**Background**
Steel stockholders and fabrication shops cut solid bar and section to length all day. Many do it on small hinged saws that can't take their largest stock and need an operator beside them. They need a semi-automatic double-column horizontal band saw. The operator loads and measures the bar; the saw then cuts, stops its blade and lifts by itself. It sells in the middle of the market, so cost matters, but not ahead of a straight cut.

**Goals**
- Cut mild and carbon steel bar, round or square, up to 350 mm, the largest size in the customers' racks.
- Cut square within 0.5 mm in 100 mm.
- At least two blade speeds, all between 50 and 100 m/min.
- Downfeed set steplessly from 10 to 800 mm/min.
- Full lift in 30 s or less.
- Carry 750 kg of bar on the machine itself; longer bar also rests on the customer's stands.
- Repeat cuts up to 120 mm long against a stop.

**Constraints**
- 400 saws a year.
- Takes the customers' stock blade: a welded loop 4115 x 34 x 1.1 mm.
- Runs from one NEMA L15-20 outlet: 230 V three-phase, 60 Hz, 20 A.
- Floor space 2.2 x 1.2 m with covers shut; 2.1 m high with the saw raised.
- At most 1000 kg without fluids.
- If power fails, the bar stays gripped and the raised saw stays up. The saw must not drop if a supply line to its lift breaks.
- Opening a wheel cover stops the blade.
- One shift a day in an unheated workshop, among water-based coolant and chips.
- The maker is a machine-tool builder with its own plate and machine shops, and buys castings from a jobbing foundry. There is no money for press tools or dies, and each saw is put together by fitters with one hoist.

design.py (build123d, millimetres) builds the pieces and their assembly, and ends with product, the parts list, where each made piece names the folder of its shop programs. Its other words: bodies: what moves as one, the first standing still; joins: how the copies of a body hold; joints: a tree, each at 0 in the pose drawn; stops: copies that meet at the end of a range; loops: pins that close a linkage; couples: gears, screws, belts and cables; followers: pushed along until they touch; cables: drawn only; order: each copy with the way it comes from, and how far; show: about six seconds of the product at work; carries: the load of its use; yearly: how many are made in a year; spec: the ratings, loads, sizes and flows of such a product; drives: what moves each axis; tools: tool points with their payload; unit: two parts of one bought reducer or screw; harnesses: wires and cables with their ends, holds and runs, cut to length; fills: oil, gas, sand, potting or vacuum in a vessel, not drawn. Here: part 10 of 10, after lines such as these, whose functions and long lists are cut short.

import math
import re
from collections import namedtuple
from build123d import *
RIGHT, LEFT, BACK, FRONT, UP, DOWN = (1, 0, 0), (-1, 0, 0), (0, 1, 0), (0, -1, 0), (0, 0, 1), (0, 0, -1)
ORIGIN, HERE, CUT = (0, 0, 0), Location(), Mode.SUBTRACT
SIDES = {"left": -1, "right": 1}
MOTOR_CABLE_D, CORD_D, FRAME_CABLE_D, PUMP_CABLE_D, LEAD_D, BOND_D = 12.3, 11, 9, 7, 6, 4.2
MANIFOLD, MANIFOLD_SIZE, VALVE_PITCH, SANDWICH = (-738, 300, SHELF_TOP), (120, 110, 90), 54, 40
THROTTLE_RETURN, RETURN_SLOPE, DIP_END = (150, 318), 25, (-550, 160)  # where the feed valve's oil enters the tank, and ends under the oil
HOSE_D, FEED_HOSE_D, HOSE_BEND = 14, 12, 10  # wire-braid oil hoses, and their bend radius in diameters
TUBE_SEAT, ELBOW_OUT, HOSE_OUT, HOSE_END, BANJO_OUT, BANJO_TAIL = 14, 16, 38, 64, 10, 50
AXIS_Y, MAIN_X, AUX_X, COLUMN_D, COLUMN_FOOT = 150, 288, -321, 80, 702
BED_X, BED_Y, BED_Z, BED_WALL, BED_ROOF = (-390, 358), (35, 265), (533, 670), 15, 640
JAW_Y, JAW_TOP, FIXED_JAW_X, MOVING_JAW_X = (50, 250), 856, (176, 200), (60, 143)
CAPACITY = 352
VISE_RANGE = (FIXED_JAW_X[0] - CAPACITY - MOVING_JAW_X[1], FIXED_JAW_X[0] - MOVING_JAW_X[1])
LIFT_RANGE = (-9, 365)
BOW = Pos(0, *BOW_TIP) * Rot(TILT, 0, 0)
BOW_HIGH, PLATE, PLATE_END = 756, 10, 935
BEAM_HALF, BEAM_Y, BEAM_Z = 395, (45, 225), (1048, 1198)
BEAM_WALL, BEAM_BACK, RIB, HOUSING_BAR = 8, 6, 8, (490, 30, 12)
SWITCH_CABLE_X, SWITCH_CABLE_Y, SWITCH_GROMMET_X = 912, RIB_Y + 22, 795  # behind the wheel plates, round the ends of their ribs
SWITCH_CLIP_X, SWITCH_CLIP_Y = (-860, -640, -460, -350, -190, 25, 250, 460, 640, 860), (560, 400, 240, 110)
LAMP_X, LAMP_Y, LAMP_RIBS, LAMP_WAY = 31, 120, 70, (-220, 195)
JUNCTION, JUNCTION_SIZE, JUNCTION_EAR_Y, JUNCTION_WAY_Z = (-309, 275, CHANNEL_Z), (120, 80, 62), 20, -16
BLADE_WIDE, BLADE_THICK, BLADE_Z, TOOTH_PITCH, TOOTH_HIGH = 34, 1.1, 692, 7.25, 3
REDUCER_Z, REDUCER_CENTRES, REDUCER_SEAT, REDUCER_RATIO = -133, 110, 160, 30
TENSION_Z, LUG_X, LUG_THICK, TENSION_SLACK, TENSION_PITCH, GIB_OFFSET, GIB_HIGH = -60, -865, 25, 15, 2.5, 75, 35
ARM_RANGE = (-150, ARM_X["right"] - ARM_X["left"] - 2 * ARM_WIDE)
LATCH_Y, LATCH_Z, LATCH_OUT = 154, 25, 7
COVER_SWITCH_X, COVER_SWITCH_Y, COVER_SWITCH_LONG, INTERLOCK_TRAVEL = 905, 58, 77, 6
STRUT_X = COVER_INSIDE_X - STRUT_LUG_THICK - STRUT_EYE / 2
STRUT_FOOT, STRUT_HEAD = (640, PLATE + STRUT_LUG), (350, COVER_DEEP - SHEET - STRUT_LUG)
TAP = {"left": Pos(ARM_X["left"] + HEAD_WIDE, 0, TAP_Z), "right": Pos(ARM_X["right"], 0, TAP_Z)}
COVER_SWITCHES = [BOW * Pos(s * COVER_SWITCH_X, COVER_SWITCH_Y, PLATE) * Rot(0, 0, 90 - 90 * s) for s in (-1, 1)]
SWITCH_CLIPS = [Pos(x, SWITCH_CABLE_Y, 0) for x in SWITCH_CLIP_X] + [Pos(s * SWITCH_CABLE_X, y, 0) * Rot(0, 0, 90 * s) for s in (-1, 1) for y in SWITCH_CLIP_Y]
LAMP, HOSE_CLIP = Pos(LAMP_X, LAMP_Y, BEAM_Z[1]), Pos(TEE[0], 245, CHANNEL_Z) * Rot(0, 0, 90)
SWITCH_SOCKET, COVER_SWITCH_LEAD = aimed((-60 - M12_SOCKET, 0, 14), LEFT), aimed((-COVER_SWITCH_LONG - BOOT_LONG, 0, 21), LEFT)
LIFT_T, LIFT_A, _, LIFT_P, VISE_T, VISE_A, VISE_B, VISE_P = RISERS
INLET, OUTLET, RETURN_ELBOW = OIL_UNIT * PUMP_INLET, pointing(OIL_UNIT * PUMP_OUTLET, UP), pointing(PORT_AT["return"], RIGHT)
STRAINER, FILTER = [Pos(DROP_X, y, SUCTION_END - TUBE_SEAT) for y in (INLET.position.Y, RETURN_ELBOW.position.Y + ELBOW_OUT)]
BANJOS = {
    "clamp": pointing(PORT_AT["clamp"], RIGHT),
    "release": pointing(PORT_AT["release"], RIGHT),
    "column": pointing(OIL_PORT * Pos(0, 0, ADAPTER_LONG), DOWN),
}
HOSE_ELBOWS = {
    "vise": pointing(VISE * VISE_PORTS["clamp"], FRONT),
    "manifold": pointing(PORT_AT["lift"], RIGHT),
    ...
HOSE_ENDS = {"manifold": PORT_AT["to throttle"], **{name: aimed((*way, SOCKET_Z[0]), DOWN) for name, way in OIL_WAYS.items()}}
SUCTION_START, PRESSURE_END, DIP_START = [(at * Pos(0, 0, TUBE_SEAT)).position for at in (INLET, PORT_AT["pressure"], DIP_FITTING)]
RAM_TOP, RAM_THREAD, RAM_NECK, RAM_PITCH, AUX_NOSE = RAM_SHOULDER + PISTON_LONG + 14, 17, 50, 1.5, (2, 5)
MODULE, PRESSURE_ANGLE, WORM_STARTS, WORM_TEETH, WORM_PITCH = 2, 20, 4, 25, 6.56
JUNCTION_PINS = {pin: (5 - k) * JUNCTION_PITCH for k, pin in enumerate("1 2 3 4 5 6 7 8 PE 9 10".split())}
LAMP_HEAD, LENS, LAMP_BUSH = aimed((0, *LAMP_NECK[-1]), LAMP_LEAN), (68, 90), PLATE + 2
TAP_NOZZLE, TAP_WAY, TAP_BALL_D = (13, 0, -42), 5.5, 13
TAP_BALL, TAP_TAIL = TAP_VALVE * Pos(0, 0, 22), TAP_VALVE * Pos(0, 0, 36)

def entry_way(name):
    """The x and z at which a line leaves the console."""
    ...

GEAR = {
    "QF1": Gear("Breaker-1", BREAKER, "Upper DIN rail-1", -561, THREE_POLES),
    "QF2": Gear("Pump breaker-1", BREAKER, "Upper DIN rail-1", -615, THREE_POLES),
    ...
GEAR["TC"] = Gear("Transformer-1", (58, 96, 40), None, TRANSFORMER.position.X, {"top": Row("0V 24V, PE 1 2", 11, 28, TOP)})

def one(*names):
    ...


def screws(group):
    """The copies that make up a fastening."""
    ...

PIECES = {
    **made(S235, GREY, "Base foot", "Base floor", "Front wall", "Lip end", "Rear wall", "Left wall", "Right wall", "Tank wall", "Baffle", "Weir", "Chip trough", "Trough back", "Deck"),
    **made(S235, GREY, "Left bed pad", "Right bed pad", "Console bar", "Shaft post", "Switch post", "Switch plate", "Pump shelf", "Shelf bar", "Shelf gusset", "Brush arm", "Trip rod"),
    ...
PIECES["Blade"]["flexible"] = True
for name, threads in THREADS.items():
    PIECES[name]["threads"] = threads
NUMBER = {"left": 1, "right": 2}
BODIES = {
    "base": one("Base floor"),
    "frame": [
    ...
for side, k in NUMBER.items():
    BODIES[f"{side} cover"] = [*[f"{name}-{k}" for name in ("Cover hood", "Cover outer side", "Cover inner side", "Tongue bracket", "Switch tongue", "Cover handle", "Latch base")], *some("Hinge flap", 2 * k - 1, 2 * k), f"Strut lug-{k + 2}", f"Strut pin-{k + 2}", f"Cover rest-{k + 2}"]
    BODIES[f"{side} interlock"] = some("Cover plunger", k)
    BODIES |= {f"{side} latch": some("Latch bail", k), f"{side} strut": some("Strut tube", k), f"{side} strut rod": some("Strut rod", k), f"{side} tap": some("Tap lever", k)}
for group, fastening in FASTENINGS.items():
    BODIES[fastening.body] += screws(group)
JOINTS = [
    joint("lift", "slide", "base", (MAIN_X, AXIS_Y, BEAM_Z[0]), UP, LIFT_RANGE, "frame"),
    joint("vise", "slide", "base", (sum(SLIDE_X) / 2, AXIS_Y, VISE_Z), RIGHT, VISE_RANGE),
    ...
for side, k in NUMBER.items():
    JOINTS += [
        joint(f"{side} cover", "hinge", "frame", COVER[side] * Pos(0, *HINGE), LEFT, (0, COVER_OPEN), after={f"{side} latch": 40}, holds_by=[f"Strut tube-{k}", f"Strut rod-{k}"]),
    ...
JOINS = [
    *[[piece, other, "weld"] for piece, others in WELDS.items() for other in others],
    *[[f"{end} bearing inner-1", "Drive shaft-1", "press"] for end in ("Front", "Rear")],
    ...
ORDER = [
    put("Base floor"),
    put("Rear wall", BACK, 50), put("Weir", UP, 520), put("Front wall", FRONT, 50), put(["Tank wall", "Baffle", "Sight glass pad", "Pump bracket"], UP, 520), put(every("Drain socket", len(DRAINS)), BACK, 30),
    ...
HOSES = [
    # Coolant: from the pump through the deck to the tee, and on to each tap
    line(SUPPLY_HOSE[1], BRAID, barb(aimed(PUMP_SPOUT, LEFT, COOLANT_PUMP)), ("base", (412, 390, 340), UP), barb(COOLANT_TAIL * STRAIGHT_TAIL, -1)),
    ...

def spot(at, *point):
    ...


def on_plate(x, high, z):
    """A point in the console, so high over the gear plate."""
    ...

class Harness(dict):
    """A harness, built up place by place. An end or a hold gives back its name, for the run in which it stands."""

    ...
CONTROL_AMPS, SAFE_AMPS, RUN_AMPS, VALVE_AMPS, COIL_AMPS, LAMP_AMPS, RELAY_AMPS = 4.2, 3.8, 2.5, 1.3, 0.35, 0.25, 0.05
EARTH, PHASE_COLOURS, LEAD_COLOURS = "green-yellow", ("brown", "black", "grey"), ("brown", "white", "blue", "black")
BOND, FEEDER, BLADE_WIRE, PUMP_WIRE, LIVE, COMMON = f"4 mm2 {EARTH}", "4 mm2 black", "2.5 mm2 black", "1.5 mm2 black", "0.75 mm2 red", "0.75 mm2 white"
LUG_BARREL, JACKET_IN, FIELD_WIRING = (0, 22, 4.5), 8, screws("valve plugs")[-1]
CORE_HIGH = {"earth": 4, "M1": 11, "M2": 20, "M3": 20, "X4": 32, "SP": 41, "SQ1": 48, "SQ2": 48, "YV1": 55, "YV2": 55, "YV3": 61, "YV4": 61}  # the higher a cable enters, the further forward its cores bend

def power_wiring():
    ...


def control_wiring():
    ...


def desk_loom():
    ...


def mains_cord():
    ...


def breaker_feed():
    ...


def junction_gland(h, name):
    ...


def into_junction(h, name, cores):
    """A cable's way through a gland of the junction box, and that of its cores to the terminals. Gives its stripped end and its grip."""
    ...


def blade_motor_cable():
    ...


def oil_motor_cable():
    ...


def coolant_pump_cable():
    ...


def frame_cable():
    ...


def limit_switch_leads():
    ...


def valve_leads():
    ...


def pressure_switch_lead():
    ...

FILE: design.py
def cover_switch_lead(side):
    s, k = SIDES[side], NUMBER[side]
    h, name = Harness(f"{side.title()} interlock lead", "Cover switch-2"), f"SQ{k + 2}"
    nets, pins = [f"STOP {channel}{k + n}" for channel in "AB" for n in (1, 2)], {"left": (1, 4, 2, 3), "right": (5, 8, 6, 7)}[side]
    cores = [(net, colour, RELAY_AMPS, f"X4.{pin} {contact}") for net, colour, pin, contact in zip(nets, LEAD_COLOURS, pins, (11, 12, 21, 22))]
    own = [n for n, at in enumerate(SWITCH_CLIPS, 1) if s * (at.position.X - JUNCTION[0]) > 0]
    clips = h.clips("Switch cable clip", [BOW * at for at in SWITCH_CLIPS], LEAD_D, sorted(own, key=lambda n: s * SWITCH_CLIPS[n - 1].position.X))
    box, down = into_junction(h, name, cores), len(SWITCH_CLIP_Y)
    start = spot(BOW, h.places[box[0]][0][0] + s * 12, 590, -18)
    corner, keeper = spot(BOW, s * (SWITCH_CABLE_X - 15), SWITCH_CABLE_Y - 16, -LEAD_D / 2), spot(BOW, s * SWITCH_CABLE_X, LATCH_Y, -12)
    grommet = [spot(BOW, s * x, y, z) for x, y, z in ((885, 64, -12), (825, COVER_SWITCH_Y, -32), (SWITCH_GROMMET_X, COVER_SWITCH_Y, -3), (SWITCH_GROMMET_X, COVER_SWITCH_Y, PLATE))]
    h.lay(*box, start, *clips[:-down], corner, *clips[-down:-1], keeper, clips[-1], *grommet, h.end(name, f"Cover switch-{k}", "lead", COVER_SWITCHES[k - 1] * COVER_SWITCH_LEAD))
    h.cable("4x0.75 cable", LEAD_D, box[0], name, cores)
    return h


def lamp_lead():
    h, cores = Harness("Lamp lead", "Work lamp-1"), [("24V", "brown", LAMP_AMPS, "X4.9 1"), ("0V", "blue", LAMP_AMPS, "X4.10 2")]
    box, grommet = into_junction(h, "EL", cores), [(*LAMP_WAY, BEAM_Z[0] + z) for z in (-3, BEAM_WALL + 3)]
    h.lay(*box, (-210, 226, 1015), *grommet, (-170, 180, 1105), (-20, 135, 1130), h.end("EL", "Work lamp-1", "lead", LAMP, (0, 0, -LAMP_BUSH), DOWN))
    h.cable("2x0.75 cable", PUMP_CABLE_D, box[0], "EL", cores)
    return h


def earth_wires():
    console, base, frame = [Harness(f"{name} earth wire", after) for name, after in (("Console", FIELD_WIRING), ("Base", FIELD_WIRING), ("Frame", "Cover switch-2"))]
    door = Harness("Door earth wire", "Door hinge pin-2")
    terminal, lug = console.gear("X0 plate", ["1"]), console.lug("console")
    (x, y, _), (wall, stud, _) = console.places[terminal][0], console.places[lug][0]
    console.dress(terminal, (x, y, 246), (x, stud, 246), (wall, stud, 210), lug)
    x, z = entry_way("earth")
    grip = base.entry("earth")
    base.dress(base.gear("X0 field", ["2"]), on_plate(GEAR["X0"].x, 22, 330), on_plate(-725, CORE_HIGH["earth"], z), on_plate(x, CORE_HIGH["earth"], z), grip)
    base.lay(grip, (-670, -105, 345), base.lug("base"))
    _, gland = junction_gland(frame, "earth")
    frame.dress(frame.junction("X4", RIGHT, ["PE"]), spot(Pos(JUNCTION), 22, JUNCTION_PINS["PE"], JUNCTION_WAY_Z), spot(Pos(JUNCTION), 48, -4, JUNCTION_WAY_Z), gland, (-213, 271, 1016), frame.lug("frame"))
    door.lay(door.lug("sill"), 330, (-745, -312, 110), (-690, -320, 190), door.lug("door"))
    for h, terminals in ((console, "X0.1 console"), (base, "X0.2 base"), (frame, "X4.PE frame")):
        h.wire("PE", BOND, 0, terminals)
    door.wire("PE", f"{BOND} flex", 0, "sill door")
    return console, base, frame, door


def oil_hose(name, steps, d, start, lead_out, turns, lead_in, end, port=None):
    """Straight out of one fitting, from turn to turn, and straight into the other, with an arc of the bend radius at each corner."""
    h = Harness(f"{name} hose", steps[0])
    (first, out), (last, back) = [map(Vector, h.places[h.end(side, copy, "fitting", *tail, after=step)]) for side, (copy, *tail), step in (("from", start, steps[0]), ("to", end, steps[-1]))]
    if port:
        h["ends"]["to"] |= {"on": port, "drawn": end[0]}
    points = [first, first + out * lead_out, *map(Vector, turns), *([last + back * lead_in] if lead_in else []), last]
    radius, stations = HOSE_BEND * d, []
    for before, corner, following in zip(points, points[1:], points[2:]):
        come, go = (corner - before).normalized(), (following - corner).normalized()
        angle, pivot = come.get_angle(go), come.cross(go).normalized()
        centre, count = corner + (pivot.cross(come) - come * math.tan(math.radians(angle / 2))) * radius, math.ceil(angle / 20)
        stations += [tuple(centre - pivot.cross(come.rotate(Axis(ORIGIN, pivot), angle * (k + 0.5) / count)) * radius) for k in range(count)]
    h.lay("from", *stations, "to")
    h["cables"].append({"kind": "black wire-braid oil hose", "d": d, "from": "from", "to": "to"})
    return h


def banjo_tail(name):
    return f"Banjo fitting-{list(BANJOS).index(name)}" if name != "clamp" else "Ported banjo fitting-1", BANJOS[name], (BANJO_TAIL, 0, BANJO_OUT), RIGHT


def elbow_tail(name):
    return f"Hose elbow-{list(HOSE_ELBOWS).index(name) + 1}", HOSE_ELBOWS[name], (HOSE_END, 0, HOSE_OUT), RIGHT


def straight_tail(name):
    return f"Hose end-{list(HOSE_ENDS).index(name) + 1}", HOSE_ENDS[name], (0, 0, HOSE_END), UP


HARNESSES = [
    power_wiring(), control_wiring(), desk_loom(), breaker_feed(), mains_cord(), *earth_wires(),
    blade_motor_cable(), oil_motor_cable(), coolant_pump_cable(), frame_cable(), limit_switch_leads(), valve_leads(), pressure_switch_lead(),
    *[cover_switch_lead(side) for side in SIDES], lamp_lead(),
    # Oil: from the manifold through the tank to the deck's three sockets, and on to vise and column; to the feed valve, and from it to the tank
    *[oil_hose(name.title(), ("Banjo fitting-1", "@valve block"), HOSE_D, banjo_tail(name), 166, [], lead_in, straight_tail(name)) for name, lead_in in (("clamp", 151), ("release", 0))],
    oil_hose("Lift", ("Hose elbow-2", "@valve block"), HOSE_D, elbow_tail("manifold"), 130, [], 164, straight_tail("lift")),
    oil_hose("Vise", ["Release pipe-1"], HOSE_D, elbow_tail("clamp"), 29, [(-682, -83, 573), (-794, -34, 546)], 31, elbow_tail("vise")),
    oil_hose("Column", ["Gear guard-1"], HOSE_D, elbow_tail("lift"), 32, [(-97, 297, 533), (235, 341, 535), (394, 287, 522), (385, 181, 624)], 48, banjo_tail("column"), "Main column-1"),
    oil_hose("Feed", ("Hose elbow-6", "@console"), FEED_HOSE_D, elbow_tail("to throttle"), 22, [(-589, -318, 545), (-663, -238, 536), (-668, -151, 525), (-678, -13, 385)], 76, straight_tail("manifold")),
    oil_hose("Feed return", ("Hose elbow-6", "@console"), FEED_HOSE_D, elbow_tail("from throttle"), 56, [(-648, -252, 540), (-662, -154, 509), (-656, -75, 446)], 29, elbow_tail("tank")),
]

product = {
    "name": "Double column horizontal band saw, 350 mm",
    "yearly": 400,
    "pieces": PIECES,
    "bodies": BODIES,
    "joins": JOINS,
    "joints": JOINTS,
    "stops": [
        {"joint": "lift", "at": LIFT_RANGE[0], "between": ["Sleeve plate-1", *screws("depth stop")]},
        {"joint": "lift", "at": LIFT_RANGE[1], "between": one("Lift gland", "Lift piston")},
        {"joint": "vise", "at": VISE_RANGE[0], "between": one("Vise slide", "Bed")},
        {"joint": "vise", "at": VISE_RANGE[1], "between": one("Moving jaw", "Fixed jaw")},
        {"joint": "guide arm", "at": ARM_RANGE[0], "between": ["Clamp wedge-1", *screws("arm stop")]},
        {"joint": "guide arm", "at": ARM_RANGE[1], "between": one("Left guide arm", "Right guide arm")},
        {"joint": "clamp knob", "at": 360, "between": one("Knob clip", "Clamp wedge")},
    ],
    "loops": [{"between": [f"{side} strut rod", f"{side} cover"], "at": tuple((BOW * Pos(s * STRUT_X, *STRUT_HEAD)).position), "axis": RIGHT} for side, s in SIDES.items()],
    "couples": [
        {"follows": "blade motor", "drive": "drive wheel", "ratio": REDUCER_RATIO, "between": one("Reducer worm", "Reducer wheel"), "unit": True},
        {"follows": "idler wheel", "drive": "drive wheel", "between": one("Idler wheel", "Drive wheel"), "belt": "Blade-1"},
        {"follows": "infeed roller", "drive": "handwheel", "ratio": WORM_STARTS / WORM_TEETH, "starts": WORM_STARTS, "between": one("Worm wheel", "Feed worm")},
        {"follows": "tension slide", "drive": "tension screw", "ratio": TENSION_PITCH / 360, "between": one("Tension slide", "Tension screw")},
    ],
    "followers": [
        *[{"joint": f"plunger {k}", "between": [f"Switch plunger-{k}", f"Trip dog-{k}"], "toward": -1} for k in (1, 2)],
        *[{"joint": f"{side} interlock", "between": [f"Cover plunger-{k}", f"Switch tongue-{k}"], "toward": 1} for side, k in NUMBER.items()],
    ],
    # Oil: 6.2 l/min, 30 bar at work and 35 at the relief valve, on pistons of 90 and 63. Blade: 2.2 kW at 1150 rpm, 30:1, 78% efficient.
    # The vise stalls at the relief pressure, which its pilot check valve locks in: 8 kN or more at the middle of a 350 bar, after the slide's friction.
    # The lift only pushes up: the frame sinks by its weight through the feed throttle, and the pilot check valve holds it
    # The wheel's torque is that of the low speed, 230 degrees a second; at the high one it is 357 N m
    "drives": [
        {"joint": "lift", "by": one("Lift piston", "Lift barrel"), "rated": 19000, "peak": 22000, "speed": 16, "brake": False},
        {"joint": "vise", "by": one("Vise cylinder", "Vise rod"), "rated": 9300, "peak": 10900, "speed": 33, "brake": False},
        {"joint": "drive wheel", "by": one("Blade motor", "Blade motor shaft"), "rated": 425, "peak": 850, "speed": 350, "brake": False},
        {"joint": "oil pump", "by": one("Oil motor", "Oil motor shaft"), "rated": 3, "peak": 6.5, "speed": 10200, "brake": False},
    ],
    "tools": [
        {"on": "Bed-1", "at": [0, AXIS_Y, BED_Z[1]], "payload_kg": 750},  # a metre of 350 round bar
        {"on": "Right guide head-1", "at": [FIXED_JAW_X[0], 0, BLADE_Z - BLADE_WIDE / 2], "payload_kg": 0},
    ],
    "carries": [{"on": [copy], "newtons": 7400} for copy in one("Bed", "Infeed roller", "Rear roller")],  # each may bear the whole bar
    # Each tank is named by one of its plates
    "fills": [{"in": "Left wall-1", "of": "mineral oil", "litres": 32}, {"in": "Base floor-1", "of": "water", "litres": 75}, {"in": "Reducer-1", "of": "mineral oil", "litres": 3}],
    "cables": HOSES,
    "harnesses": HARNESSES,
    "order": ORDER,
    "show": [
        {"move": {"isolator": 90, "speed selector": 60}, "seconds": 0.4},
        {"move": {"lift": 350, "vise": -300, "oil pump": 1440}, "seconds": 1.4},
        {"move": {"handwheel": 720, "clamp knob": 180, "guide arm": -110}, "seconds": 0.8},
        {"move": {"vise": -220, "clamp knob": 0}, "seconds": 0.5},
        {"move": {"lift": LIFT_RANGE[0], "drive wheel": 1080, "brush": -2160, "oil pump": 4320}, "seconds": 3, "steady": True},
        {"move": {"lift": 120, "vise": -260}, "seconds": 0.7},
    ],
    "spec": {
        "size": [2000, 1050, 1540],  # over the lamp; 1450 over the column's cap
        "grams": 1000000,
        "volts": 230,
        "watts": 3400,
        "mates": [["Manifold-1", "NG6 subplate"], ["Drive shaft-1", "keyed shaft 42"], ["Main column-1", "G1/4 port"], ["Manifold-1", "cavity 08"]],
        "work": [
            {"drive": "vise", "by": "fluid", "out": "vise", "travel": CAPACITY, "newtons": 8000, "rated": 9300},
            {"drive": "lift", "by": "fluid", "out": "lift", "travel": LIFT_RANGE[1] - LIFT_RANGE[0], "newtons": 4000, "rated": 19000},
        ],
        # The blade pulls the drive wheel back as hard, and the bar the moving jaw: neither force leaves the machine
        "loads": [{"on": "Idler wheel-1", "newtons": 13000, "way": RIGHT}, {"on": "Fixed jaw-1", "newtons": 9300, "way": RIGHT}, {"in": "Lift barrel-1", "bar": 35}],
        "flows": [
            {"of": "mineral oil", "bar": 0, "in": (STRAINER * Pos(0, 0, -8)).position, "out": (INLET * Pos(0, 0, -8)).position, "bore": 10},
            {"of": "mineral oil", "bar": 35, "in": (OUTLET * Pos(0, 0, -8)).position, "out": Vector(MANIFOLD) + VISE_P + Vector(0, 0, 60), "bore": 5},
            {"of": "mineral oil", "bar": 35, "in": (BANJOS["column"] * Pos(BANJO_TAIL - 3, 0, BANJO_OUT)).position, "out": (MAIN_X, AXIS_Y, COLUMN_FOOT + RAM_TOP - 3), "bore": 5},
            {"of": "mineral oil", "bar": 0, "in": Vector(MANIFOLD) + VISE_T + Vector(0, 0, 40), "out": (FILTER * Pos(0, 0, -8)).position, "bore": 5},
            {"of": "mineral oil", "bar": 0, "in": (HOSE_ELBOWS["tank"] * Pos(HOSE_END - 3, 0, HOSE_OUT)).position, "out": (DIP_END[0], DIP_START.Y, DIP_END[1] + 3), "bore": 5},
            {"of": "coolant", "bar": 0.3, "in": (TAP["right"] * TAP_BALL * Pos(0, 0, 27)).position, "out": (TAP["right"] * Pos(TAP_NOZZLE) * Pos(0, 0, 3)).position, "open": {"right tap": 0}, "shut": {"right tap": 90}, "bore": 4},
        ],
    },
}
